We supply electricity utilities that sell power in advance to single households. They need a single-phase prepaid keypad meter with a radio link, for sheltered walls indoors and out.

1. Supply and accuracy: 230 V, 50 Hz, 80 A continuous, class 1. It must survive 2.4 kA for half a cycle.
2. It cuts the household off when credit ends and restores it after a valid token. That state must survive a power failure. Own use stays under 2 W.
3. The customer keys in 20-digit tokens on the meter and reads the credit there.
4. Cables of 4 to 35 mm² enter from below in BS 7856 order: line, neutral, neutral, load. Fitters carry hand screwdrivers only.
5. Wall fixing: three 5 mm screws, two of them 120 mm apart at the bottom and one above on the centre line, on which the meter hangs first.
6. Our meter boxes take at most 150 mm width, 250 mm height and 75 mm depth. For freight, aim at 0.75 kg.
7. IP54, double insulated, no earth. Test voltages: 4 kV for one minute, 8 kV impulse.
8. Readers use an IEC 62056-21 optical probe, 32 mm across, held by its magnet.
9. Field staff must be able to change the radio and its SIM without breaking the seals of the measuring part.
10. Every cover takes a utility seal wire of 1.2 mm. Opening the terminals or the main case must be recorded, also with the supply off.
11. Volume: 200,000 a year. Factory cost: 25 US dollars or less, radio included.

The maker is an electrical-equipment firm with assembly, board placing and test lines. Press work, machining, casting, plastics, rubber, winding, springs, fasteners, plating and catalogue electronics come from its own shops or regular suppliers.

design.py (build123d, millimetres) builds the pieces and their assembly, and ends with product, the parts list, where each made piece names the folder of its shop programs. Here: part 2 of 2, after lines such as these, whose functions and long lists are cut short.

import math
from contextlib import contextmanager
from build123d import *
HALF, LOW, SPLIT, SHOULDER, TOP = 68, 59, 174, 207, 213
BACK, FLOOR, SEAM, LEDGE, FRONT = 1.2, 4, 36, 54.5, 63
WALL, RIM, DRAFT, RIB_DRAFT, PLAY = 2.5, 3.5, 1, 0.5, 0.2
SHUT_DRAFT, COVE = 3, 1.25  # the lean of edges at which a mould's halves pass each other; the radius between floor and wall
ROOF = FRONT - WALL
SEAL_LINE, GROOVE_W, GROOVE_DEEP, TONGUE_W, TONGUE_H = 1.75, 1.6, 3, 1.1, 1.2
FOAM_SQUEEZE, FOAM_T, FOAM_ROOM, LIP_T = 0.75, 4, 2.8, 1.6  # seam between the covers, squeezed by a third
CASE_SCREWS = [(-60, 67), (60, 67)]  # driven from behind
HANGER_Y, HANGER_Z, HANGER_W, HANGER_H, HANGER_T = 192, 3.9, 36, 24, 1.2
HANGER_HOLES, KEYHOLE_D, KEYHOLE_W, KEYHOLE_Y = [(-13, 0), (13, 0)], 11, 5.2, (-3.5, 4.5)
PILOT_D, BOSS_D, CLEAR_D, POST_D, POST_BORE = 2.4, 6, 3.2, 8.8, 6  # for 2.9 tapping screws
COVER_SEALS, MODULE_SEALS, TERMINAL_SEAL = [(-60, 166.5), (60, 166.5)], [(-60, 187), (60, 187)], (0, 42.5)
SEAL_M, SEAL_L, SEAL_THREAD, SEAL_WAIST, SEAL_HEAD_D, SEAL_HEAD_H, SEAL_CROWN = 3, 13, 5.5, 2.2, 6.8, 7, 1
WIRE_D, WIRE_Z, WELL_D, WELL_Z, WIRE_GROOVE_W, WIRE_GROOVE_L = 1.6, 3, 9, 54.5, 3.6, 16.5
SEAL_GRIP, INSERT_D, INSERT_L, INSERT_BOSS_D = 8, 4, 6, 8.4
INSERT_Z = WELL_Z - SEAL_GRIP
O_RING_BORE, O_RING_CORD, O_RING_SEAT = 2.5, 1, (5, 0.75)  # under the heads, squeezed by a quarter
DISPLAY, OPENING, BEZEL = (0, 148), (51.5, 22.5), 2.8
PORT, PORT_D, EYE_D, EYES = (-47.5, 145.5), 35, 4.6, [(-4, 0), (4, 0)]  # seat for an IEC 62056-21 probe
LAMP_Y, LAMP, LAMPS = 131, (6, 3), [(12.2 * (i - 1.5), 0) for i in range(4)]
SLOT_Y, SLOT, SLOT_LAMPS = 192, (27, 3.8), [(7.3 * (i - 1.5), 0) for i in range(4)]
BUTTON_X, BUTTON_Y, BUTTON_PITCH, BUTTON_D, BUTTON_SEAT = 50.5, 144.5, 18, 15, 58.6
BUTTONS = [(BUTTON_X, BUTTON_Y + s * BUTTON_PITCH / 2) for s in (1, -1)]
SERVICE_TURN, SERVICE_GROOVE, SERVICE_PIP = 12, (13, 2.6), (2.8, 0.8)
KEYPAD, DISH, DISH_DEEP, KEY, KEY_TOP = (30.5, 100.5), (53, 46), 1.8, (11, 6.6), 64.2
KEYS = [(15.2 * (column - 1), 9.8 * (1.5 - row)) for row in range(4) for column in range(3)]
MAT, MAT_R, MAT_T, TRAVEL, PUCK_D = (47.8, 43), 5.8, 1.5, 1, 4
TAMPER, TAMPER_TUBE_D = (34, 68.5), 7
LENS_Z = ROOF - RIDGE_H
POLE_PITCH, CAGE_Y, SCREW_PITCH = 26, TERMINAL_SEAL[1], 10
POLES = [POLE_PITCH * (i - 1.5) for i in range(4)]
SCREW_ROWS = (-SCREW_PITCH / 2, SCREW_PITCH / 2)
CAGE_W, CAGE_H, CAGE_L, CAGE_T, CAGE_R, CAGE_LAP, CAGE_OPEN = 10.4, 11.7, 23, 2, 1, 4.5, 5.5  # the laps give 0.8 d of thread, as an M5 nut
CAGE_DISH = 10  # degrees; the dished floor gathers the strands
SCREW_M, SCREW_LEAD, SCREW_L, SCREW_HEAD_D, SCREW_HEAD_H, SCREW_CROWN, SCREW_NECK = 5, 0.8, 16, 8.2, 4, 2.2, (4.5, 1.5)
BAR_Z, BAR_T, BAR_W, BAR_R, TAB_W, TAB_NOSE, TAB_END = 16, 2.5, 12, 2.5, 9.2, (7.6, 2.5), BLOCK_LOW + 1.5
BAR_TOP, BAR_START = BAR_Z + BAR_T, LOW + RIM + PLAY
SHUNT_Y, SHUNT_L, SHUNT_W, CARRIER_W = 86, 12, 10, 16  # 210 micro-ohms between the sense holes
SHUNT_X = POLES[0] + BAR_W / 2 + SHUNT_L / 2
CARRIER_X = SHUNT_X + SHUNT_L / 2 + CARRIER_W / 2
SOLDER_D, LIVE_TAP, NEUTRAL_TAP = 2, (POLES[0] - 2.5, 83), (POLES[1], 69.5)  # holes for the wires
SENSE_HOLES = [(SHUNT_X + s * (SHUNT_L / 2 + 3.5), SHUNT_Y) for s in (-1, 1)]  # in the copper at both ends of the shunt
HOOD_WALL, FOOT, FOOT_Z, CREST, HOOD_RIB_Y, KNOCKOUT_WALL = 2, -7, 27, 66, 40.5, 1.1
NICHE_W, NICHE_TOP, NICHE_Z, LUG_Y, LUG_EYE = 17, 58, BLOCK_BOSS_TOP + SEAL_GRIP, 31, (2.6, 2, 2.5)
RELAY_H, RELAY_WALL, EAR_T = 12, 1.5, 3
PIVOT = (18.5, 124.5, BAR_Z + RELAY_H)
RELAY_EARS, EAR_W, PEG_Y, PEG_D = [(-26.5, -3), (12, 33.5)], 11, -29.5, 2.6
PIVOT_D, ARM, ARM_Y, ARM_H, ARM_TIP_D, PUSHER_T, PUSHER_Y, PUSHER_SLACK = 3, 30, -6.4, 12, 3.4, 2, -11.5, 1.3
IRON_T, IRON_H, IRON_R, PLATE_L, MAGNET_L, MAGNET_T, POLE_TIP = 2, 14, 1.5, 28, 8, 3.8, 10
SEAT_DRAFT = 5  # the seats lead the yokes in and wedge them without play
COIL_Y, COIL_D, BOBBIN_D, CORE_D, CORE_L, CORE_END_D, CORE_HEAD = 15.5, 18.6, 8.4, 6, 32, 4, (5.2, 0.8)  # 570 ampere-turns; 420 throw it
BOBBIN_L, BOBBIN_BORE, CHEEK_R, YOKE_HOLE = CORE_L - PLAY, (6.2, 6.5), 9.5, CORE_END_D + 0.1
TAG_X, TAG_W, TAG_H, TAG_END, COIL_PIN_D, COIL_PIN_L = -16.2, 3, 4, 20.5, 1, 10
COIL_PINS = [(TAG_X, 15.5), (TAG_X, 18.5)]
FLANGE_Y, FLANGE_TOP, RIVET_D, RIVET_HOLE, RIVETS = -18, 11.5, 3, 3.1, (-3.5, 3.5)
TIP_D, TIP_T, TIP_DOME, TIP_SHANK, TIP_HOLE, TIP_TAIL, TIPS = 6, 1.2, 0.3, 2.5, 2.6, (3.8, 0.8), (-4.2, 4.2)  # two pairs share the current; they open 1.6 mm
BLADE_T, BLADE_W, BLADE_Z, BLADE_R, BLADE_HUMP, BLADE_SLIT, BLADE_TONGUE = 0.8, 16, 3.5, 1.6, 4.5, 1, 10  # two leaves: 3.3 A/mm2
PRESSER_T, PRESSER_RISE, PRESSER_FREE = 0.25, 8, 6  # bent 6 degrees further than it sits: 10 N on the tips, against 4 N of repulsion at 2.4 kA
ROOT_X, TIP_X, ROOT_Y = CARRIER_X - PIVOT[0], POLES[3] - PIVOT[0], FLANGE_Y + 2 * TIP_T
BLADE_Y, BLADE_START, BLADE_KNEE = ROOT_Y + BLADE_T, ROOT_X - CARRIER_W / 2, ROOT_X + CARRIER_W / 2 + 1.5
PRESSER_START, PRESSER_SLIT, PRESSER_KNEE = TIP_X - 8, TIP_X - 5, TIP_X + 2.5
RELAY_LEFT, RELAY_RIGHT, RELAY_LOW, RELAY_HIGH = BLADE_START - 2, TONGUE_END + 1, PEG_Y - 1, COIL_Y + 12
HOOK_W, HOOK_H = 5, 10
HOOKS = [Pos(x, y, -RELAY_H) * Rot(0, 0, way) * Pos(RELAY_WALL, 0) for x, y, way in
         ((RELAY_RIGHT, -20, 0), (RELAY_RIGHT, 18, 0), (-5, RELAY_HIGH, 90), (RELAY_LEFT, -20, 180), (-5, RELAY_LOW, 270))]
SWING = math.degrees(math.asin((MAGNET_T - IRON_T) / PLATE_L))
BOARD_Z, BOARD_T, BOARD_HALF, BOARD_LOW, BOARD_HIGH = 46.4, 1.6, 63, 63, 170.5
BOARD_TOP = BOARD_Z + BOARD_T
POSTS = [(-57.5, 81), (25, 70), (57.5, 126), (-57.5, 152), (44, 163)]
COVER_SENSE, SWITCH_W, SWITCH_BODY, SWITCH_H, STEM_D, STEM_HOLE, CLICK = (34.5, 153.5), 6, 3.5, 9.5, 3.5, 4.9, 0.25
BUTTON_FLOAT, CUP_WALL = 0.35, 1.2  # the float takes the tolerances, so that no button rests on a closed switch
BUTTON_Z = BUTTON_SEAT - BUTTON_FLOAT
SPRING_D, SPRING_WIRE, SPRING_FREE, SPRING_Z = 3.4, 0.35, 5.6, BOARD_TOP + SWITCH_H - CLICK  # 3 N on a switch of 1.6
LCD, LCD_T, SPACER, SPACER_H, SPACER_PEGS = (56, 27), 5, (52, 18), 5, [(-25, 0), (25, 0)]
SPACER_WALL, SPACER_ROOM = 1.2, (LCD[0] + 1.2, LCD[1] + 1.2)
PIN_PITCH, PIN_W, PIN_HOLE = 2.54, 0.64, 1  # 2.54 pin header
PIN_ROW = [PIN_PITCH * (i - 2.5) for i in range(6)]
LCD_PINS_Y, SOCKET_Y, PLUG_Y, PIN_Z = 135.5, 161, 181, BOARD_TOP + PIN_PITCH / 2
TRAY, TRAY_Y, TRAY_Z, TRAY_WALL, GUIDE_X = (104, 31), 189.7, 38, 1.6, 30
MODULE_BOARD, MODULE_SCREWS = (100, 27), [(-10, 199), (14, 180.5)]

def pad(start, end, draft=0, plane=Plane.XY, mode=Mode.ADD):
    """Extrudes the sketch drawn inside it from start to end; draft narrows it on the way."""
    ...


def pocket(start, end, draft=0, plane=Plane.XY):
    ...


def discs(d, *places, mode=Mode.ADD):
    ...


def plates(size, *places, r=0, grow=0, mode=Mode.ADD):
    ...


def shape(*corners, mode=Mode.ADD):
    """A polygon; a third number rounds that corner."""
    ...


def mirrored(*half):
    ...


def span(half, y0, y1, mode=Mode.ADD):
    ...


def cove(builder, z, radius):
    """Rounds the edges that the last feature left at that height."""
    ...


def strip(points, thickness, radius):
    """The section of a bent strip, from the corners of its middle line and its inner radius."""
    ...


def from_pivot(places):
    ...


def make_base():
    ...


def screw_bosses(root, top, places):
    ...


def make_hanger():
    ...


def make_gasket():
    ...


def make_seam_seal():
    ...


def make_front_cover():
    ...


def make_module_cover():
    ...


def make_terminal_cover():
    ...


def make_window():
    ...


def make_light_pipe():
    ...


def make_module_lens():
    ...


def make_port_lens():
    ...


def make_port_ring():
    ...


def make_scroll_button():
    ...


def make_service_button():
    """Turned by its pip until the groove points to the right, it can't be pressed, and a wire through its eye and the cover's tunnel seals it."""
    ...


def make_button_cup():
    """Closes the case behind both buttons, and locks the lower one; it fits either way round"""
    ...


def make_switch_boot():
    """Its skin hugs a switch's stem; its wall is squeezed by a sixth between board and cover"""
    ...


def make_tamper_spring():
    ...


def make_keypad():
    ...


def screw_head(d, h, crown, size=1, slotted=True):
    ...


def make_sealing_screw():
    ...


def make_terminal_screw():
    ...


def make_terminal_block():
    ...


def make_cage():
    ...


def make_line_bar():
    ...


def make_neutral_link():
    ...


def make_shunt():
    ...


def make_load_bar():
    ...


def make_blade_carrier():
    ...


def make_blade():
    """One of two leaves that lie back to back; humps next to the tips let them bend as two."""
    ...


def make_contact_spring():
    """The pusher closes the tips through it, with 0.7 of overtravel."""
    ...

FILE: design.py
def contact_rivet(grip, dome):
    with BuildPart() as contact:
        with BuildSketch(Plane.XZ):
            r, tail = TIP_D / 2, TIP_TAIL[0] / 2
            with BuildLine():
                Polyline((r, TIP_T - dome), (r, 0), (TIP_SHANK / 2, 0), (TIP_SHANK / 2, -grip), (tail, -grip),
                         (tail, -grip - TIP_TAIL[1]), (0, -grip - TIP_TAIL[1]), (0, TIP_T))
                TangentArc((0, TIP_T), (r, TIP_T - dome), tangent=(1, 0)) if dome else Line((0, TIP_T), (r, TIP_T))
            make_face()
        revolve()
    return contact.part


def make_contact_tip():
    return contact_rivet(BAR_T, 0)


def make_moving_tip():
    return contact_rivet(2 * BLADE_T + PRESSER_T, TIP_DOME)


def yoke_line():
    x = (CORE_L + IRON_T) / 2
    return [(x, COIL_Y + IRON_H / 2), (x, 0), (POLE_TIP, 0)]


def make_yoke():
    with BuildPart() as yoke:
        with pad(-IRON_H / 2, IRON_H / 2):
            strip(yoke_line(), IRON_T, IRON_R)
        with pocket(0, CORE_L, plane=Plane.YZ):
            discs(YOKE_HOLE, (COIL_Y, 0))
    return yoke.part


def make_core():
    neck = CORE_L / 2 + IRON_T
    with BuildPart() as core:
        with pad(-CORE_L / 2, CORE_L / 2):
            discs(CORE_D)
        with pad(-neck, neck):
            discs(CORE_END_D)
        for s in (-1, 1):
            with pad(s * neck, s * (neck + CORE_HEAD[1])):
                discs(CORE_HEAD[0])
    return core.part


def make_bobbin():
    end, (waist, mouth) = BOBBIN_L / 2, BOBBIN_BORE
    with BuildPart() as bobbin:
        with BuildSketch():
            shape((0, waist / 2), *mirrored((end, mouth / 2), (end - 0.2, CHEEK_R), (end - 1.1, CHEEK_R), (end - 1.3, BOBBIN_D / 2)))
        revolve(axis=Axis.X)
        with pad(-TAG_H / 2, TAG_H / 2):  # a tag carries the coil's pins out through the case, which keys it
            root = IRON_H / 2 + 0.5
            plates((TAG_W, TAG_END - root), (TAG_X, (TAG_END + root) / 2))
            discs(COIL_PIN_D, *COIL_PINS, mode=Mode.SUBTRACT)
    return bobbin.part


def make_coil():
    with BuildPart() as coil:
        with pad(1.3 - BOBBIN_L / 2, BOBBIN_L / 2 - 1.3):
            discs(COIL_D)
            discs(BOBBIN_D, mode=Mode.SUBTRACT)
    return coil.part


def make_pole_plate():
    with BuildPart() as plate:
        with pad(-IRON_T / 2, IRON_T / 2, plane=Plane.XZ):
            plates((PLATE_L, IRON_H), r=1)
    return plate.part


def make_magnet():
    with BuildPart() as magnet:
        Box(MAGNET_L, MAGNET_T, IRON_H)
    return magnet.part


def armature():
    return [make_magnet(), *[Pos(0, s * (MAGNET_T + IRON_T) / 2) * make_pole_plate() for s in (-1, 1)]]


def make_rocker():
    with BuildPart() as rocker:
        with pad(0, IRON_H / 2 + 1.5, DRAFT):
            plates((2 * POLE_TIP - 5, MAGNET_T + 2 * IRON_T + 3), r=1)
        with pad(0, ARM_H / 2, RIB_DRAFT):
            shape((0, ARM_Y + 2), (0, ARM_Y - 2), (ARM, ARM_Y - 1.3), (ARM, ARM_Y + 1.3))
            discs(ARM_TIP_D, (ARM, ARM_Y))
        with pad(IRON_H / 2, RELAY_H - PLAY, DRAFT):
            discs(1.5 * PIVOT_D)
        with pad(IRON_H / 2, RELAY_H + RELAY_WALL):
            discs(PIVOT_D - PLAY)
        mirror(about=Plane.XY)
        add(armature(), mode=Mode.SUBTRACT)
    return rocker.part


def make_pusher():
    """A comb: one slot takes the tongues of leaves and spring, the other the rocker's arm."""
    spring = BLADE_Y + BLADE_T + PRESSER_T + (ARM + PUSHER_T / 2 - PRESSER_KNEE) * math.tan(math.radians(PRESSER_RISE))
    arm = ARM_Y - ARM * math.sin(math.radians(SWING)) - ARM_TIP_D / 2
    slots = [(ROOT_Y - PUSHER_SLACK, spring, BLADE_Z + BLADE_TONGUE / 2), (arm, arm + ARM_TIP_D + PLAY, ARM_H / 2)]
    with BuildPart() as pusher:
        with pad(-PUSHER_T / 2, PUSHER_T / 2):
            plates((16, 2 * (RELAY_H - PLAY)), (PUSHER_Y, 0), r=1)
            for low, high, top in slots:
                plates((high - low, 2 * RELAY_H), ((low + high) / 2, top + 0.4 - RELAY_H), r=0.4, mode=Mode.SUBTRACT)
    return pusher.part


def relay_outline(grow):
    left, step, right, low, waist, high = RELAY_LEFT, -20.5, RELAY_RIGHT, RELAY_LOW, -9.5, RELAY_HIGH
    shape((left - grow, low - grow, 1 + grow), (right + grow, low - grow, 1 + grow), (right + grow, high + grow, 1 + grow),
          (step - grow, high + grow, 1 + grow), (step - grow, waist + grow), (left - grow, waist + grow, 1 + grow))


def relay_seats(side):
    """On floor (-1) and roof (1): corners that hold the yokes, the pusher's guides, the pivot's bearing."""
    x, y0, y1 = CORE_L / 2 + IRON_T, -IRON_T / 2, COIL_Y + IRON_H / 2
    flare = IRON_H / 2 * math.tan(math.radians(SEAT_DRAFT))
    with pad(side * RELAY_H, side * (IRON_H / 2 - 1.5), DRAFT):
        plates((3.6, 5.4), *mirrored((x, y0 + 1), (x, y1 - 1)))
    with pocket(0, side * (IRON_H / 2 + 0.15), SEAT_DRAFT):
        shape(*mirrored((x + flare, y0 - flare, IRON_R + IRON_T + flare), (x + flare, y1 + flare)))
    with pad(side * RELAY_H, side * (RELAY_H - 3)):
        plates((PUSHER_T + 4 + side * 0.6, 20), (ARM, PUSHER_Y + 2))
        plates((PUSHER_T + 0.3, 20), (ARM, PUSHER_Y + 2), mode=Mode.SUBTRACT)
    with pocket(-2 * RELAY_H, 2 * RELAY_H):
        discs(PIVOT_D)
        discs(CLEAR_D, *RELAY_EARS)


def hook_window():
    with BuildPart() as window:
        with pad(-RELAY_WALL, HOOK_H, SHUT_DRAFT):
            plates((2.8, HOOK_W + 1.6), (0.35, 0))
    return window.part


def make_relay_floor():
    with BuildPart() as hook:  # snaps over a ledge of the case, and places it
        with pad(-RELAY_WALL, 0):
            plates((6.4, HOOK_W + 4.6))
        with pad(0, HOOK_H + 2.5, SHUT_DRAFT):
            plates((3.3, HOOK_W + 0.6), (1.5, 0))
        split(bisect_by=Plane(Pos(0.5, 0, HOOK_H + 0.7) * Rot(0, 120, 0)))
    with BuildPart() as floor:
        with pad(-RELAY_H, -RELAY_H - RELAY_WALL):
            relay_outline(RELAY_WALL)
            plates((EAR_W, EAR_W), *RELAY_EARS, r=3)
        with pad(-RELAY_H, BAR_T - RELAY_H - PLAY):  # pegs that locate both bars
            discs(PEG_D - PLAY, (ROOT_X, PEG_Y), (TIP_X, PEG_Y))
        relay_seats(-1)
        with Locations(*HOOKS):
            add(hook.part)
            add(hook_window(), mode=Mode.SUBTRACT)
    return floor.part


def relay_body():
    with BuildPart() as body:
        with pad(-RELAY_H, RELAY_H + RELAY_WALL, RIB_DRAFT):
            relay_outline(RELAY_WALL)
    return body.part


def tag_notch():
    """The bobbin's tag leaves at the far side."""
    with BuildPart() as notch:
        with pad(-RELAY_H, TAG_H / 2 + PLAY, SHUT_DRAFT):
            plates((TAG_W + 1.9, 2 * RELAY_WALL + 1.6), (TAG_X, RELAY_HIGH))
    return notch.part


def make_relay_case():
    with BuildPart() as ledge:
        with pad(0, HOOK_H, RIB_DRAFT):
            plates((2.3, HOOK_W))
    with BuildPart() as case:
        add([relay_body(), *[place * ledge.part for place in HOOKS]])
        with pad(-RELAY_H, EAR_T - RELAY_H):
            plates((EAR_W, EAR_W), *RELAY_EARS, r=3)
        with pocket(-RELAY_H, RELAY_H, RIB_DRAFT):
            relay_outline(0)
        cove(case, RELAY_H, RELAY_WALL / 2)
        with pocket(-RELAY_H, BAR_T - RELAY_H):
            plates((CARRIER_W + PLAY, 8), (ROOT_X, PEG_Y))
            plates((BAR_W + PLAY, 8), (TIP_X, PEG_Y))
        add(tag_notch(), mode=Mode.SUBTRACT)
        relay_seats(1)
    return case.part


def board_outline():
    return mirrored((54.5, BOARD_LOW, 1), (54.5, 73, 2), (BOARD_HALF, 73, 1), (BOARD_HALF, 160, 1), (54, 160, 2), (54, BOARD_HIGH, 1))


def make_main_board():
    with BuildPart() as board:
        with pad(0, BOARD_T):
            shape(*board_outline())
        with pocket(0, BOARD_T):
            discs(CLEAR_D, *POSTS)
            discs(1.6, *[(x, DISPLAY[1]) for x, _ in SPACER_PEGS])
            discs(PIN_HOLE, *[(x, y) for x in PIN_ROW for y in (LCD_PINS_Y, SOCKET_Y)])
    return board.part


def make_display_spacer():
    """A tray, trapped between board and cover; its floor and walls part the live display from the module's socket."""
    under = SPACER_H - SPACER_WALL
    with BuildPart() as spacer:
        with pad(under, ROOF - BOARD_TOP - PLAY, RIB_DRAFT):
            plates(SPACER_ROOM, r=2, grow=SPACER_WALL)
        with pocket(ROOF - BOARD_TOP, SPACER_H, RIB_DRAFT):
            plates(SPACER_ROOM, r=0.8)
        cove(spacer, SPACER_H, SPACER_WALL / 2)
        split(bisect_by=Plane(Pos(0, LCD_PINS_Y - DISPLAY[1] + 1) * Rot(-90 - DRAFT, 0, 0)))
        with pad(under, 0, DRAFT):
            plates(SPACER, r=2)
        cove(spacer, under, SPACER_WALL / 2)
        with pocket(0, under, DRAFT):
            plates(SPACER, r=1, grow=-1.8)
        cove(spacer, under, SPACER_WALL / 2)
        with pad(0, -BOARD_T, 8):
            discs(1.4, *SPACER_PEGS)
    return spacer.part


def make_module_board():
    with BuildPart() as board:
        with pad(0, BOARD_T):
            plates(MODULE_BOARD, (0, TRAY_Y), r=1)
        with pocket(0, BOARD_T):
            discs(CLEAR_D, *MODULE_SCREWS)
            discs(PIN_HOLE, *[(x, PLUG_Y) for x in PIN_ROW])
    return board.part


def make_module_tray():
    with BuildPart() as tray:
        with pad(BOARD_TOP, TRAY_Z, DRAFT):
            plates(TRAY, (0, TRAY_Y), r=2.5)
        cove(tray, TRAY_Z, 2)
        with pocket(BOARD_TOP, TRAY_Z + TRAY_WALL, DRAFT):
            plates(TRAY, (0, TRAY_Y), r=1, grow=-TRAY_WALL)
        cove(tray, TRAY_Z + TRAY_WALL, TRAY_WALL / 2)
        with pad(TRAY_Z, TRAY_Z - 1.6):  # runners astride the base's guide ribs
            plates((1.2, TRAY[1] - 5), *mirrored((GUIDE_X - 1.5, TRAY_Y), (GUIDE_X + 1.5, TRAY_Y)), r=0.5)
        screw_bosses(TRAY_Z, BOARD_Z, MODULE_SCREWS)
    return tray.part


# Bought parts
def make_tapping_screw(length):
    with BuildPart() as screw:
        add(screw_head(5.5, 2.4, 1, size=0.55, slotted=False))
        with pad(0, 2.3 - length):
            discs(2.9)
        with pad(2.3 - length, -length, 26):
            discs(2.9)
    return screw.part


def make_insert():
    with BuildPart() as insert:
        with pad(0, -INSERT_L):
            discs(INSERT_D)
            discs(SEAL_M, mode=Mode.SUBTRACT)
    return insert.part


def make_o_ring():
    with BuildPart() as ring:
        Torus((O_RING_BORE + O_RING_CORD) / 2, O_RING_CORD / 2)
    return ring.part


def make_coil_pin():
    with BuildPart() as pin:
        Cylinder(COIL_PIN_D / 2, COIL_PIN_L)
    return pin.part


def make_rivet():
    grip = BAR_T + 2 * BLADE_T
    with BuildPart() as rivet:
        with BuildSketch(Plane.XZ):
            shape((0, 1.8), (2.6, 1.8, 1.7), (2.6, 0), (RIVET_D / 2, 0), (RIVET_D / 2, -grip), (2.6, -grip), (2.6, -grip - 1.8, 1.7), (0, -grip - 1.8))
        revolve()
    return rivet.part


def make_switch():
    with BuildPart() as switch:
        with pad(0, SWITCH_BODY):
            plates((SWITCH_W, SWITCH_W))
        with pocket(SWITCH_BODY, 1.5):
            discs(STEM_D + 0.1)
    return switch.part


def make_switch_stem():
    with BuildPart() as stem:
        with pad(1.5 + CLICK, SWITCH_H):
            discs(STEM_D)
    return stem.part


def solder_pins(top, y=0):
    with pad(-BOARD_T - 1.2, top):
        plates((PIN_W, PIN_W), *[(x, y) for x in PIN_ROW])


def make_display():
    with BuildPart() as display:
        with pad(SPACER_H, SPACER_H + LCD_T):
            plates(LCD)
        solder_pins(SPACER_H, LCD_PINS_Y - DISPLAY[1])
    return display.part


def make_module_socket():
    with BuildPart() as socket:
        solder_pins(PIN_PITCH / 2)
        with pad(0, PIN_PITCH):
            span(len(PIN_ROW) * PIN_PITCH / 2, -0.5, 10)
        with pocket(-10, -3, plane=Plane.XZ):
            plates((PIN_W, PIN_W), *[(x, PIN_PITCH / 2) for x in PIN_ROW])
    return socket.part


def make_module_plug():
    with BuildPart() as plug:
        solder_pins((PIN_PITCH + PIN_W) / 2)
        with pad(0, PIN_PITCH):
            span(len(PIN_ROW) * PIN_PITCH / 2, -4, -1.5)
        with pad(0, PLUG_Y - SOCKET_Y - 4, plane=Plane.XZ):
            plates((PIN_W, PIN_W), *[(x, PIN_PITCH / 2) for x in PIN_ROW])
    return plug.part


def at(x, y, z):
    """A point of the lying meter, once it hangs on the wall."""
    return [x, -z, y - FOOT]


def copies(name, count):
    return [f"{name}-{i + 1}" for i in range(count)]


if __name__ == "__main__":
    wall, flip = Pos(0, 0, -FOOT) * Rot(90, 0, 0), Rot(180, 0, 0)
    relay = wall * Pos(*PIVOT)
    closed, coil_axis, leaves = relay * Rot(0, 0, -SWING), relay * Pos(0, COIL_Y), relay * Pos(0, BLADE_Y, BLADE_Z)
    switches = [*BUTTONS, TAMPER, COVER_SENSE]
    seals = [(x, y, WELL_Z) for x, y in COVER_SEALS + MODULE_SEALS] + [(*TERMINAL_SEAL, NICHE_Z)]
    clamps = [(x, CAGE_Y + y, BAR_TOP + SCREW_L) for x in POLES for y in SCREW_ROWS]
    screw, insert, sealing_screw, terminal_screw = make_tapping_screw(9.5), make_insert(), make_sealing_screw(), make_terminal_screw()
    cage, rivet, yoke, plate, o_ring = make_cage(), make_rivet(), make_yoke(), make_pole_plate(), make_o_ring()
    blade, fixed_tip, moving_tip, coil_pin = make_blade(), make_contact_tip(), make_moving_tip(), make_coil_pin()
    switch, stem, boot, long_screw = make_switch(), make_switch_stem(), make_switch_boot(), make_tapping_screw(13)
    assembly = Compound(children=[
        wall * make_base(),  # Base-1
        wall * Pos(0, HANGER_Y, HANGER_Z - HANGER_T) * make_hanger(),  # Hanger-1
        *[wall * Pos(x, HANGER_Y, HANGER_Z - HANGER_T) * flip * screw for x, _ in HANGER_HOLES],  # Tapping screw
        *[wall * Pos(x, y, BOARD_TOP) * screw for x, y in POSTS + MODULE_SCREWS],  # Tapping screw
        *[wall * Pos(x, y, BAR_Z + EAR_T) * long_screw for x, y in from_pivot(RELAY_EARS)],  # Long tapping screw
        *[wall * Pos(x, y, INSERT_Z - WALL) * flip * long_screw for x, y in CASE_SCREWS],  # Long tapping screw
        wall * Pos(0, 0, SEAM - GROOVE_DEEP) * make_gasket(),  # Gasket-1
        wall * make_front_cover(),  # Front cover-1
        wall * Pos(0, SPLIT, SEAM) * Rot(90 + DRAFT, 0, 0) * Pos(0, -SEAM, -FOAM_T) * make_seam_seal(),  # Seam seal-1
        wall * make_module_cover(),  # Module cover-1
        wall * make_terminal_cover(),  # Terminal cover-1
        *[wall * Pos(*seal) * sealing_screw for seal in seals],  # Sealing screw
        *[wall * Pos(x, y, z - SEAL_GRIP) * insert for x, y, z in seals],  # Insert
        *[wall * Pos(x, y, z - O_RING_SEAT[1] / 2) * o_ring for x, y, z in seals[:4]],  # O-ring
        wall * Pos(*DISPLAY, LENS_Z) * make_window(),  # Window-1
        wall * Pos(0, LAMP_Y, LENS_Z) * make_light_pipe(),  # Light pipe-1
        wall * Pos(0, SLOT_Y, LENS_Z) * make_module_lens(),  # Module lens-1
        wall * Pos(*PORT, LENS_Z) * make_port_lens(),  # Port lens-1
        wall * Pos(*PORT, ROOF) * make_port_ring(),  # Port ring-1
        wall * Pos(*BUTTONS[0], BUTTON_Z) * make_scroll_button(),  # Scroll button-1
        wall * Pos(*BUTTONS[1], BUTTON_Z) * Rot(0, 0, SERVICE_TURN) * make_service_button(),  # Service button-1
        wall * Pos(BUTTON_X, BUTTON_Y) * make_button_cup(),  # Button cup-1
        wall * Pos(*KEYPAD, BOARD_TOP) * make_keypad(),  # Keypad-1
        wall * make_terminal_block(),  # Terminal block-1
        *[wall * Pos(x, CAGE_Y, BAR_Z - CAGE_OPEN) * cage for x in POLES],  # Cage
        *[wall * Pos(*clamp) * terminal_screw for clamp in clamps],  # Terminal screw
        wall * Pos(POLES[0], 0, BAR_Z) * make_line_bar(),  # Line bar-1
        wall * Pos(SHUNT_X, SHUNT_Y, BAR_Z) * make_shunt(),  # Shunt-1
        wall * Pos(CARRIER_X, 0, BAR_Z) * make_blade_carrier(),  # Blade carrier-1
        wall * Pos(POLES[3], 0, BAR_Z) * make_load_bar(),  # Load bar-1
        wall * Pos(0, 0, BAR_Z) * make_neutral_link(),  # Neutral link-1
        *[leaves * Rot(turn, 0, 0) * blade for turn in (180, 0)],  # Contact blade
        leaves * Pos(0, BLADE_T) * make_contact_spring(),  # Contact spring-1
        *[relay * Pos(ROOT_X + x, ROOT_Y - BAR_T, BLADE_Z) * Rot(90, 0, 0) * rivet for x in RIVETS],  # Rivet
        *[relay * Pos(TIP_X, FLANGE_Y, BLADE_Z + z) * Rot(-90, 0, 0) * fixed_tip for z in TIPS],  # Contact tip
        *[relay * Pos(TIP_X, ROOT_Y, BLADE_Z + z) * Rot(90, 0, 0) * moving_tip for z in TIPS],  # Moving tip
        *[relay * Rot(0, turn, 0) * yoke for turn in (0, 180)],  # Yoke
        coil_axis * Rot(0, 90, 0) * make_core(),  # Core-1
        coil_axis * make_bobbin(),  # Bobbin-1
        coil_axis * Rot(0, 90, 0) * make_coil(),  # Coil-1
        *[coil_axis * Pos(*place) * coil_pin for place in COIL_PINS],  # Coil pin
        closed * make_rocker(),  # Rocker-1
        closed * make_magnet(),  # Magnet-1
        *[closed * Pos(0, s * (MAGNET_T + IRON_T) / 2) * plate for s in (1, -1)],  # Pole plate
        relay * Location(Plane.YZ.offset(ARM)) * make_pusher(),  # Pusher-1
        relay * make_relay_floor(),  # Relay floor-1
        relay * make_relay_case(),  # Relay case-1
        wall * Pos(0, 0, BOARD_Z) * make_main_board(),  # Main board-1
        wall * Pos(*DISPLAY, BOARD_TOP) * make_display_spacer(),  # Display spacer-1
        wall * Pos(*DISPLAY, BOARD_TOP) * make_display(),  # Display-1
        *[wall * Pos(x, y, BOARD_TOP) * switch for x, y in switches],  # Switch
        *[wall * Pos(*place, BOARD_TOP - CLICK * (place not in BUTTONS)) * stem for place in switches],  # Switch stem
        *[wall * Pos(x, y, BOARD_TOP) * boot for x, y in switches[:3]],  # Switch boot
        *[wall * Pos(x, y, SPRING_Z) * make_tamper_spring() for x, y in switches[2:]],  # Tamper spring
        wall * Pos(0, SOCKET_Y, BOARD_TOP) * make_module_socket(),  # Module socket-1
        wall * Pos(0, PLUG_Y, BOARD_TOP) * make_module_plug(),  # Module plug-1
        wall * Pos(0, 0, BOARD_Z) * make_module_board(),  # Module board-1
        wall * make_module_tray(),  # Module tray-1
    ])

    def made(material, finish, *names, **more):
        return {name: {"folder": name.lower().replace(" ", "_"), "material": material, "finish": finish, **more} for name in names}

    def thread(d, pitch, start, end, male=True):
        return {"male": male, "d": d, "pitch": pitch, "from": start, "to": end}

    def put(names, way=None, travel=70):
        return {"put": [names] if isinstance(names, str) else names, **({"from": way, "travel": travel} if way else {})}

    def joint(name, kind, place, axis, limits, **more):
        return {"name": name, "type": kind, "on": "frame", "moves": name, "at": at(*place), "axis": axis, "range": limits, **more}

    def lead(copy, x, y):
        return {"on": copy, "by": "solder", "at": at(x, y, BAR_TOP), "out": front}

    def coil_end(turn):
        return {"on": "Coil-1", "by": "lead", "at": at(*(Pos(*PIVOT) * Pos(TAG_X + 2, COIL_Y) * Rot(turn, 0, 0) * Pos(0, COIL_D / 2)).position), "out": up}

    def pin_end(i, side, out):
        x, y = COIL_PINS[i]
        return {"on": f"Coil pin-{i + 1}", "by": "solder", "at": at(*Vector(PIVOT) + (x, COIL_Y + y, side * (COIL_PIN_L / 2 - 1))), "out": out}

    grey, black, smoked = "#d9d9d2 plastic", "black plastic", "#262626 plastic"
    front, back, up, right, left, aslant = [0, -1, 0], [0, 1, 0], [0, 0, 1], [1, 0, 0], [-1, 0, 0], [1, -1, 0]
    tapping, stems = copies("Tapping screw", 9), copies("Switch stem", 4)
    inserts, seal_screws, long_screws = copies("Insert", 5), copies("Sealing screw", 5), copies("Long tapping screw", 4)
    blades, fixed_tips, moving_tips, coil_pins = (copies(name, 2) for name in ("Contact blade", "Contact tip", "Moving tip", "Coil pin"))
    o_rings = copies("O-ring", 4)
    push_switch = "push switch 6 x 6 x 9.5, tactile, 0.25 mm travel, 1.6 N, spring return, 12 V 50 mA"
    buttons = ("scroll", "service")
    unlocked, locked = SERVICE_TURN - 90, SERVICE_TURN + 90
    keys = [f"key {name}" for name in (*"123456789", "back", "0", "enter")]
    cage_range = [CAGE_OPEN + BAR_T - CAGE_H + 0.08, CAGE_OPEN - TAB_W / 2 * math.tan(math.radians(CAGE_DISH)) - 0.02]  # the tongue's edges meet the bends
    loose, tight = [360 * end / SCREW_LEAD for end in cage_range]
    bars = [f"{name}-1" for name in ("Line bar", "Neutral link", "Neutral link", "Load bar")]
    key_x, key_y, web = KEY[0] / 2 + 0.05, KEY[1] / 2 + 0.05, KEY[0] / 2 + 1.5
    pressed = math.degrees(TRAVEL / (web + PUCK_D / 2))
    stroke = 2 * ARM * math.sin(math.radians(SWING))
    product = {
        "name": "Single-phase prepaid keypad meter",
        "yearly": 200000,
        "pieces": {
            **made("PC V0", grey, "Base", "Front cover", "Module cover", "Scroll button", "Service button", "Button cup", "Module tray", "Display spacer"),
            **made("PC V0", "clear", "Terminal cover", "Window"),
            **made("PC V0", smoked, "Light pipe", "Module lens", "Port lens"),
            **made("PBT-GF30 V0", black, "Terminal block", "Relay floor", "Relay case", "Bobbin", "Rocker", "Pusher"),
            **made("silicone", "#6f7577 rubber", "Keypad", "Gasket"),
            **made("silicone", "black rubber", "Switch boot"),
            **made("foam", "#6f7577 rubber", "Seam seal"),  # closed-cell EPDM, self-adhesive
            **made("steel DC01", "zinc steel", "Hanger", "Port ring", "Yoke", "Pole plate"),
            **made("steel DC01", "zinc steel", "Cage", threads=[thread(SCREW_M, SCREW_LEAD, [0, y, CAGE_H], [0, y, CAGE_H + 2 * CAGE_T], False) for y in SCREW_ROWS]),
            **made("cold-heading steel C10C", "zinc steel", "Core", set=True),
            **made("bolt steel 23MnB4", "nickel", "Terminal screw", threads=[thread(SCREW_M, SCREW_LEAD, [0, 0, -SCREW_NECK[1]], [0, 0, -SCREW_L])]),
            **made("cold-heading steel C10C", "nickel", "Sealing screw", threads=[thread(SEAL_M, 0.5, [0, 0, SEAL_THREAD - SEAL_L], [0, 0, -SEAL_L])]),
            **made("copper ETP", "copper", "Line bar", "Load bar", "Neutral link", "Blade carrier"),
            **made("stainless steel 304", "stainless steel", "Tamper spring"),
            **made("manganin copper alloy", "bronze", "Shunt"),
            **made("copper CuCr1Zr", "silver", "Contact blade", flexible=True),  # age-hardened strip, R480
            **made("stainless spring steel 301", "stainless steel", "Contact spring", flexible=True),
            **made("fine silver", "silver", "Contact tip", "Moving tip", set=True),
            **made("copper winding", "copper", "Coil"),
            **made("magnet NdFeB", "nickel", "Magnet"),
            **made("FR4", "green plastic", "Main board", "Module board"),
            "Tapping screw": {"bought": "TAPPING 2.9x9.5"},
            "Long tapping screw": {"bought": "TAPPING 2.9x13"},
            "Insert": {"bought": "INSERT M3x6"},
            "Rivet": {"bought": "RIVET 3x4.1", "material": "copper", "finish": "copper"},
            "O-ring": {"bought": "ORING 2.5x1", "material": "rubber EPDM"},
            "Coil pin": {"bought": "knurled solder pin 1 x 10, tinned", "material": "brass", "finish": "tin", "grams": 0.07},
            "Display": {"bought": "segment LCD 56 x 27 with driver and backlight, 3.3 V 0.05 W", "finish": "#7a9455 plastic", "grams": 12},
            "Switch": {"bought": push_switch, "finish": black, "grams": 0.3},
            "Switch stem": {"bought": push_switch, "finish": black, "grams": 0.1},
            "Module socket": {"bought": "socket strip 1 x 6, 2.54 pitch, right angle, 3 A", "finish": black, "grams": 0.6},
            "Module plug": {"bought": "pin header 1 x 6, 2.54 pitch, right angle, pins 12 long, 3 A", "finish": black, "grams": 0.5},
        },
        "bodies": {
            "frame": [],
            "rocker": ["Rocker-1", "Magnet-1", "Pole plate-1", "Pole plate-2"],
            "pusher": ["Pusher-1"],
            "blade": [*blades, *moving_tips, "Contact spring-1"],
            **{name: [f"{name.title()} button-1"] for name in buttons},
            **{f"{name} switch": [copy] for name, copy in zip(buttons, stems)},  # the other two stems rise only when a cover comes off
            **{f"cage {i}": [f"Cage-{i}"] for i in range(1, 5)},
            **{f"screw {i}": [f"Terminal screw-{i}"] for i in range(1, 9)},
        },

        "joins": [
            *[[name, "Base-1", "press"] for name in inserts[:4]], [inserts[4], "Terminal block-1", "press"],  # knurled and heat-set
            *[[f"{name}-1", "Front cover-1", "weld"] for name in ("Window", "Light pipe", "Port lens", "Button cup")],  # ultrasonic
            ["Module lens-1", "Module cover-1", "weld"],
            ["Tamper spring-1", "Terminal cover-1", "press"], ["Tamper spring-2", "Front cover-1", "press"],
            ["Seam seal-1", "Front cover-1", "glue"], ["Display-1", "Display spacer-1", "glue"],  # both self-adhesive
            *[[f"{name}-1", "Terminal block-1", "glue"] for name in ("Base", "Line bar", "Neutral link", "Load bar")],  # neutral-curing (alkoxy) silicone sealant in the gaps, not drawn
            ["Shunt-1", "Line bar-1", "weld"], ["Shunt-1", "Blade carrier-1", "weld"],
            *[[tip, "Load bar-1", "stake"] for tip in fixed_tips],
            *[[tip, leaf, "stake"] for tip in moving_tips for leaf in (*blades, "Contact spring-1")],
            *[[pin, "Bobbin-1", "press"] for pin in coil_pins], ["Relay case-1", "Relay floor-1", "snap"],
            ["Core-1", "Yoke-1", "stake"], ["Core-1", "Yoke-2", "stake"], ["Coil-1", "Bobbin-1", "linked"],
            *[["Rocker-1", name, "overmould"] for name in ("Magnet-1", "Pole plate-1", "Pole plate-2")],
            *[[name, "Main board-1", "solder"] for name in ("Display-1", "Module socket-1", *copies("Switch", 4))],
            ["Module plug-1", "Module board-1", "solder"],
        ],
        "joints": [
            joint("rocker", "hinge", PIVOT, front, [0, 2 * SWING], holds_by=["Pole plate-1", "Yoke-1"]),  # they cling by the magnet, at both ends
            joint("pusher", "slide", (PIVOT[0] + ARM, PIVOT[1] + ARM_Y, PIVOT[2]), up, [0, stroke]),
            joint("scroll", "slide", (*BUTTONS[0], ROOF), back, [-BUTTON_FLOAT, CLICK]),
            joint("service", "turn-slide", (*BUTTONS[1], ROOF), back, {"slide": [-BUTTON_FLOAT, CLICK], "turn": [unlocked, locked]}),
            *[joint(f"{name} switch", "slide", (*place, BOARD_TOP), back, [0, CLICK]) for name, place in zip(buttons, BUTTONS)],
            *[joint(f"cage {i}", "slide", (x, CAGE_Y, BAR_Z), front, cage_range) for i, x in enumerate(POLES, 1)],
            # from a wide open cage to a shut one; further turns take a screw right out
            *[joint(f"screw {i}", "screw", place, back, [loose, tight], on=f"cage {(i + 1) // 2}", pitch=SCREW_LEAD,
                    after={} if i % 2 else {f"screw {i - 1}": tight})
              for i, place in enumerate(clamps, 1)],
            joint("blade", "hinge", Vector(PIVOT) + (BLADE_KNEE, BLADE_Y), front, [0, 2.7], flexes="Contact blade-1"),
        ],
        "limbs": [
            {"name": name, "of": "Keypad-1", "box": [[x - key_x, y - key_y, -0.1], [x + key_x, y + key_y, 18]],
             "at": at(KEYPAD[0] + x - web, KEYPAD[1] + y, BOARD_TOP + MAT_T), "axis": up, "range": [0, pressed]} for name, (x, y) in zip(keys, KEYS)
        ],
        "followers": [
            {"joint": "pusher", "between": ["Pusher-1", "Rocker-1"], "pushed": True},
            {"joint": "blade", "between": ["Contact blade-1", "Pusher-1"], "toward": -1},
            *[{"joint": f"cage {i}", "between": [f"Terminal screw-{2 * i - 1}", bar], "pushed": True} for i, bar in enumerate(bars, 1)],
            *[{"joint": f"{name} switch", "between": [copy, f"{name.title()} button-1"], "toward": -1} for name, copy in zip(buttons, stems)],
        ],
        "stops": [
            {"joint": "rocker", "at": 0, "between": ["Pole plate-1", "Yoke-1"]},
            {"joint": "rocker", "at": 2 * SWING, "between": ["Pole plate-2", "Yoke-1"]},
            {"joint": "blade", "at": 0, "between": ["Moving tip-1", "Contact tip-1"]},
            {"joint": "scroll", "at": -BUTTON_FLOAT, "between": ["Scroll button-1", "Front cover-1"]},
            {"joint": "service.slide", "at": -BUTTON_FLOAT, "between": ["Service button-1", "Front cover-1"]},
            *[{"joint": "service.turn", "at": end, "between": ["Service button-1", "Button cup-1"]} for end in (unlocked, locked)],
            *[{"joint": f"{name} switch", "at": CLICK, "between": [f"Switch stem-{i}", f"Switch-{i}"]} for i, name in enumerate(buttons, 1)],
            *[{"joint": f"cage {i}", "at": end, "between": [f"Cage-{i}", bar]} for i, bar in enumerate(bars, 1) for end in cage_range],
        ],
        "order": [
            {"group": "leaves", "steps": [put(blades[0]), put(blades[1], up), put("Contact spring-1", up), put(moving_tips, [0, 0, -1])]},
            {"group": "line side", "steps": [
                put("Line bar-1"), put("Shunt-1", right), put("Blade carrier-1", right), put("@leaves", up), put(copies("Rivet", 2), up)]},
            {"group": "load side", "steps": [put("Load bar-1"), put(fixed_tips, up)]},
            {"group": "motor", "steps": [
                put("Bobbin-1"), put(coil_pins, front), {"put": ["Coil-1"], "in_place": "wound"},
                put("Core-1", right), put("Yoke-1", right), put("Yoke-2", left)]},
            {"group": "armature", "steps": [put("Magnet-1"), put(copies("Pole plate", 2), front), put("Rocker-1", right)]},
            {"group": "relay", "steps": [
                put("Relay floor-1"), *[put(name, front) for name in ("@load side", "@line side", "@motor", "@armature", "Pusher-1", "Relay case-1")]]},
            {"group": "terminals", "steps": [
                put("Terminal block-1"), put(inserts[4], front), put(copies("Cage", 4), back), put("Neutral link-1", up), put("@relay", up),
                put(copies("Terminal screw", 8), front)]},
            {"group": "board", "steps": [
                put("Main board-1"), *[put([f"Switch-{i}", f"Switch stem-{i}"], front) for i in range(1, 5)],
                put(["Module socket-1", "Display spacer-1"], front), put("Display-1", front), put(copies("Switch boot", 3), front)]},
            {"group": "front", "steps": [
                put("Front cover-1"), put(["Window-1", "Light pipe-1", "Port ring-1"], back), put("Port lens-1", back),
                put(["Scroll button-1", "Service button-1"], back), put(["Button cup-1", "Tamper spring-2"], back), put("Keypad-1", back), put("Seam seal-1", up)]},
            {"group": "module", "steps": [
                put("Module board-1"), put("Module plug-1", front), put("Module tray-1", back), put(tapping[7:], front)]},
            {"group": "cap", "steps": [put("Module cover-1"), put("Module lens-1", back)]},
            {"group": "hood", "steps": [put("Terminal cover-1"), put("Tamper spring-1", back)]},
            put("Base-1"), put(inserts[:4], front), put("Hanger-1", back), put(tapping[:2], back),
            put("@terminals", front), put(long_screws[:2], front), put("Gasket-1", front), put("@board", front), put(tapping[2:7], front),
            put("@front", front), put(long_screws[2:], back), put(o_rings[:2], front), put(seal_screws[:2], front),
            put("@module", up), put("@cap", front), put(o_rings[2:], front), put(seal_screws[2:4], front),
            put("@hood", front), put(seal_screws[4], front),
        ],
        "harnesses": [  # soldered into the bars before these go into the base
            {"name": "Line tap", "after": "Rivet-2", "ends": {"pad": {"board": "Main board-1", "ref": "J1", "out": back}, "bar": lead("Line bar-1", *LIVE_TAP)},
             "runs": [["bar", 75, at(-46, 86, 26), at(-50, 84, 14), at(-49.5, 72, 12), at(-48, 69, 28), "pad"]],
             "wires": [["L", "bar.1", "pad.1", "AWG22 silicone 600 V brown", 0.1]]},
            {"name": "Neutral tap", "after": "Neutral link-1", "ends": {"pad": {"board": "Main board-1", "ref": "J6", "out": back}, "bar": lead("Neutral link-1", *NEUTRAL_TAP)},
             "runs": [["bar", 75, at(-6, 68, 27), at(0, 68, 33), at(-12, 68, 38), at(-30, 68, 36), "pad"]],
             "wires": [["N", "bar.1", "pad.1", "AWG22 silicone 600 V blue", 0.1]]},
            {"name": "Sense", "after": "Rivet-2",  # folded flat along the shunt and twisted from there, so that stray fields find no loop
             "ends": {"plug": {"board": "Main board-1", "ref": "J2"},
                      "supply": {**lead("Line bar-1", *SENSE_HOLES[0]), "out": aslant, "row": up, "pitch": 1.1},
                      "load": {**lead("Blade carrier-1", *SENSE_HOLES[1]), "out": aslant}},
             "holds": {"fork": {"at": at(-10, SHUNT_Y, BAR_TOP + 2), "along": right}},
             "runs": [{"via": ["supply", 26, at(SHUNT_X, SHUNT_Y, BAR_TOP + 1.3), "fork"], "dressed": True}, ["load", 7, "fork"],
                      {"via": ["fork", 77, at(10, 85, 30), at(-5, 80, 28), "plug"], "cover": "twisted"}],
             "wires": [[net, end, f"plug.{i}", f"AWG26 silicone 600 V {colour}", 0.03] for i, (net, end, colour) in
                       enumerate((("GND", "supply.1", "black"), ("SENSE_N", "supply.2", "white"), ("SENSE_P", "load.1", "red")), 1)]},
            {"name": "Coil ends", "after": "Coil-1",  # wrapped round the pins and soldered
             "ends": {"start": coil_end(-25), "finish": coil_end(-65), "a": pin_end(0, -1, [0, 0, -1]), "b": pin_end(1, -1, back)},
             "runs": [["start", 7, "a"], ["finish", 18, "b"]],
             "wires": [["COIL_A", "start.1", "a.1", "AWG32 brown", 0.22], ["COIL_B", "finish.1", "b.1", "AWG32 brown", 0.22]]},
            {"name": "Coil leads", "after": "Relay case-1",
             "ends": {"plug": {"board": "Main board-1", "ref": "J3"}, "a": pin_end(0, 1, left), "b": pin_end(1, 1, left)},
             "runs": [[end, 95, at(-6, 157, 20), at(-25, 150, 12), at(-20, 135, 14), "plug"] for end in "ab"],
             "wires": [["COIL_A", "a.1", "plug.1", "AWG26 silicone 600 V red", 0.22], ["COIL_B", "b.1", "plug.2", "AWG26 silicone 600 V black", 0.22]]},
        ],
        "show": [
            {"move": {"rocker": 2 * SWING}, "seconds": 0.6},
            *[{"move": {f"key {name}": end}, "seconds": 0.3} for name in ("1", "5", "9", "0", "enter") for end in (pressed, 0)],
            {"move": {"rocker": 0}, "seconds": 0.6}, {"light": True, "seconds": 1},
            *[{"move": {"scroll": end}, "seconds": 0.4} for end in (CLICK, 0)], {"move": {"service.turn": locked}, "seconds": 0.6},
        ],
        "spec": {
            "size": [2 * HALF, KEY_TOP, TOP - FOOT], "grams": 925, "volts": 230, "amps": 80, "hz": 50, "ka": 2.4, "bil_kv": 8, "watts": 2, "watts_lost": 5, "ip": 54,
            "mates": [["Base-1", "holes 120"], ["Front cover-1", "IEC 62056-21 probe 32"], ["Terminal block-1", "cable 35 mm2"], ["Module socket-1", "pin header 2.54"]],
            "swap": {"pull": up, "grip": "Module tray-1", "release": "Module cover-1", "live": True, "tools": True},
        },
        "stands": False,
        "mounted": ["Base-1"],  # the third wall screw sits in the sunk hanger
    }
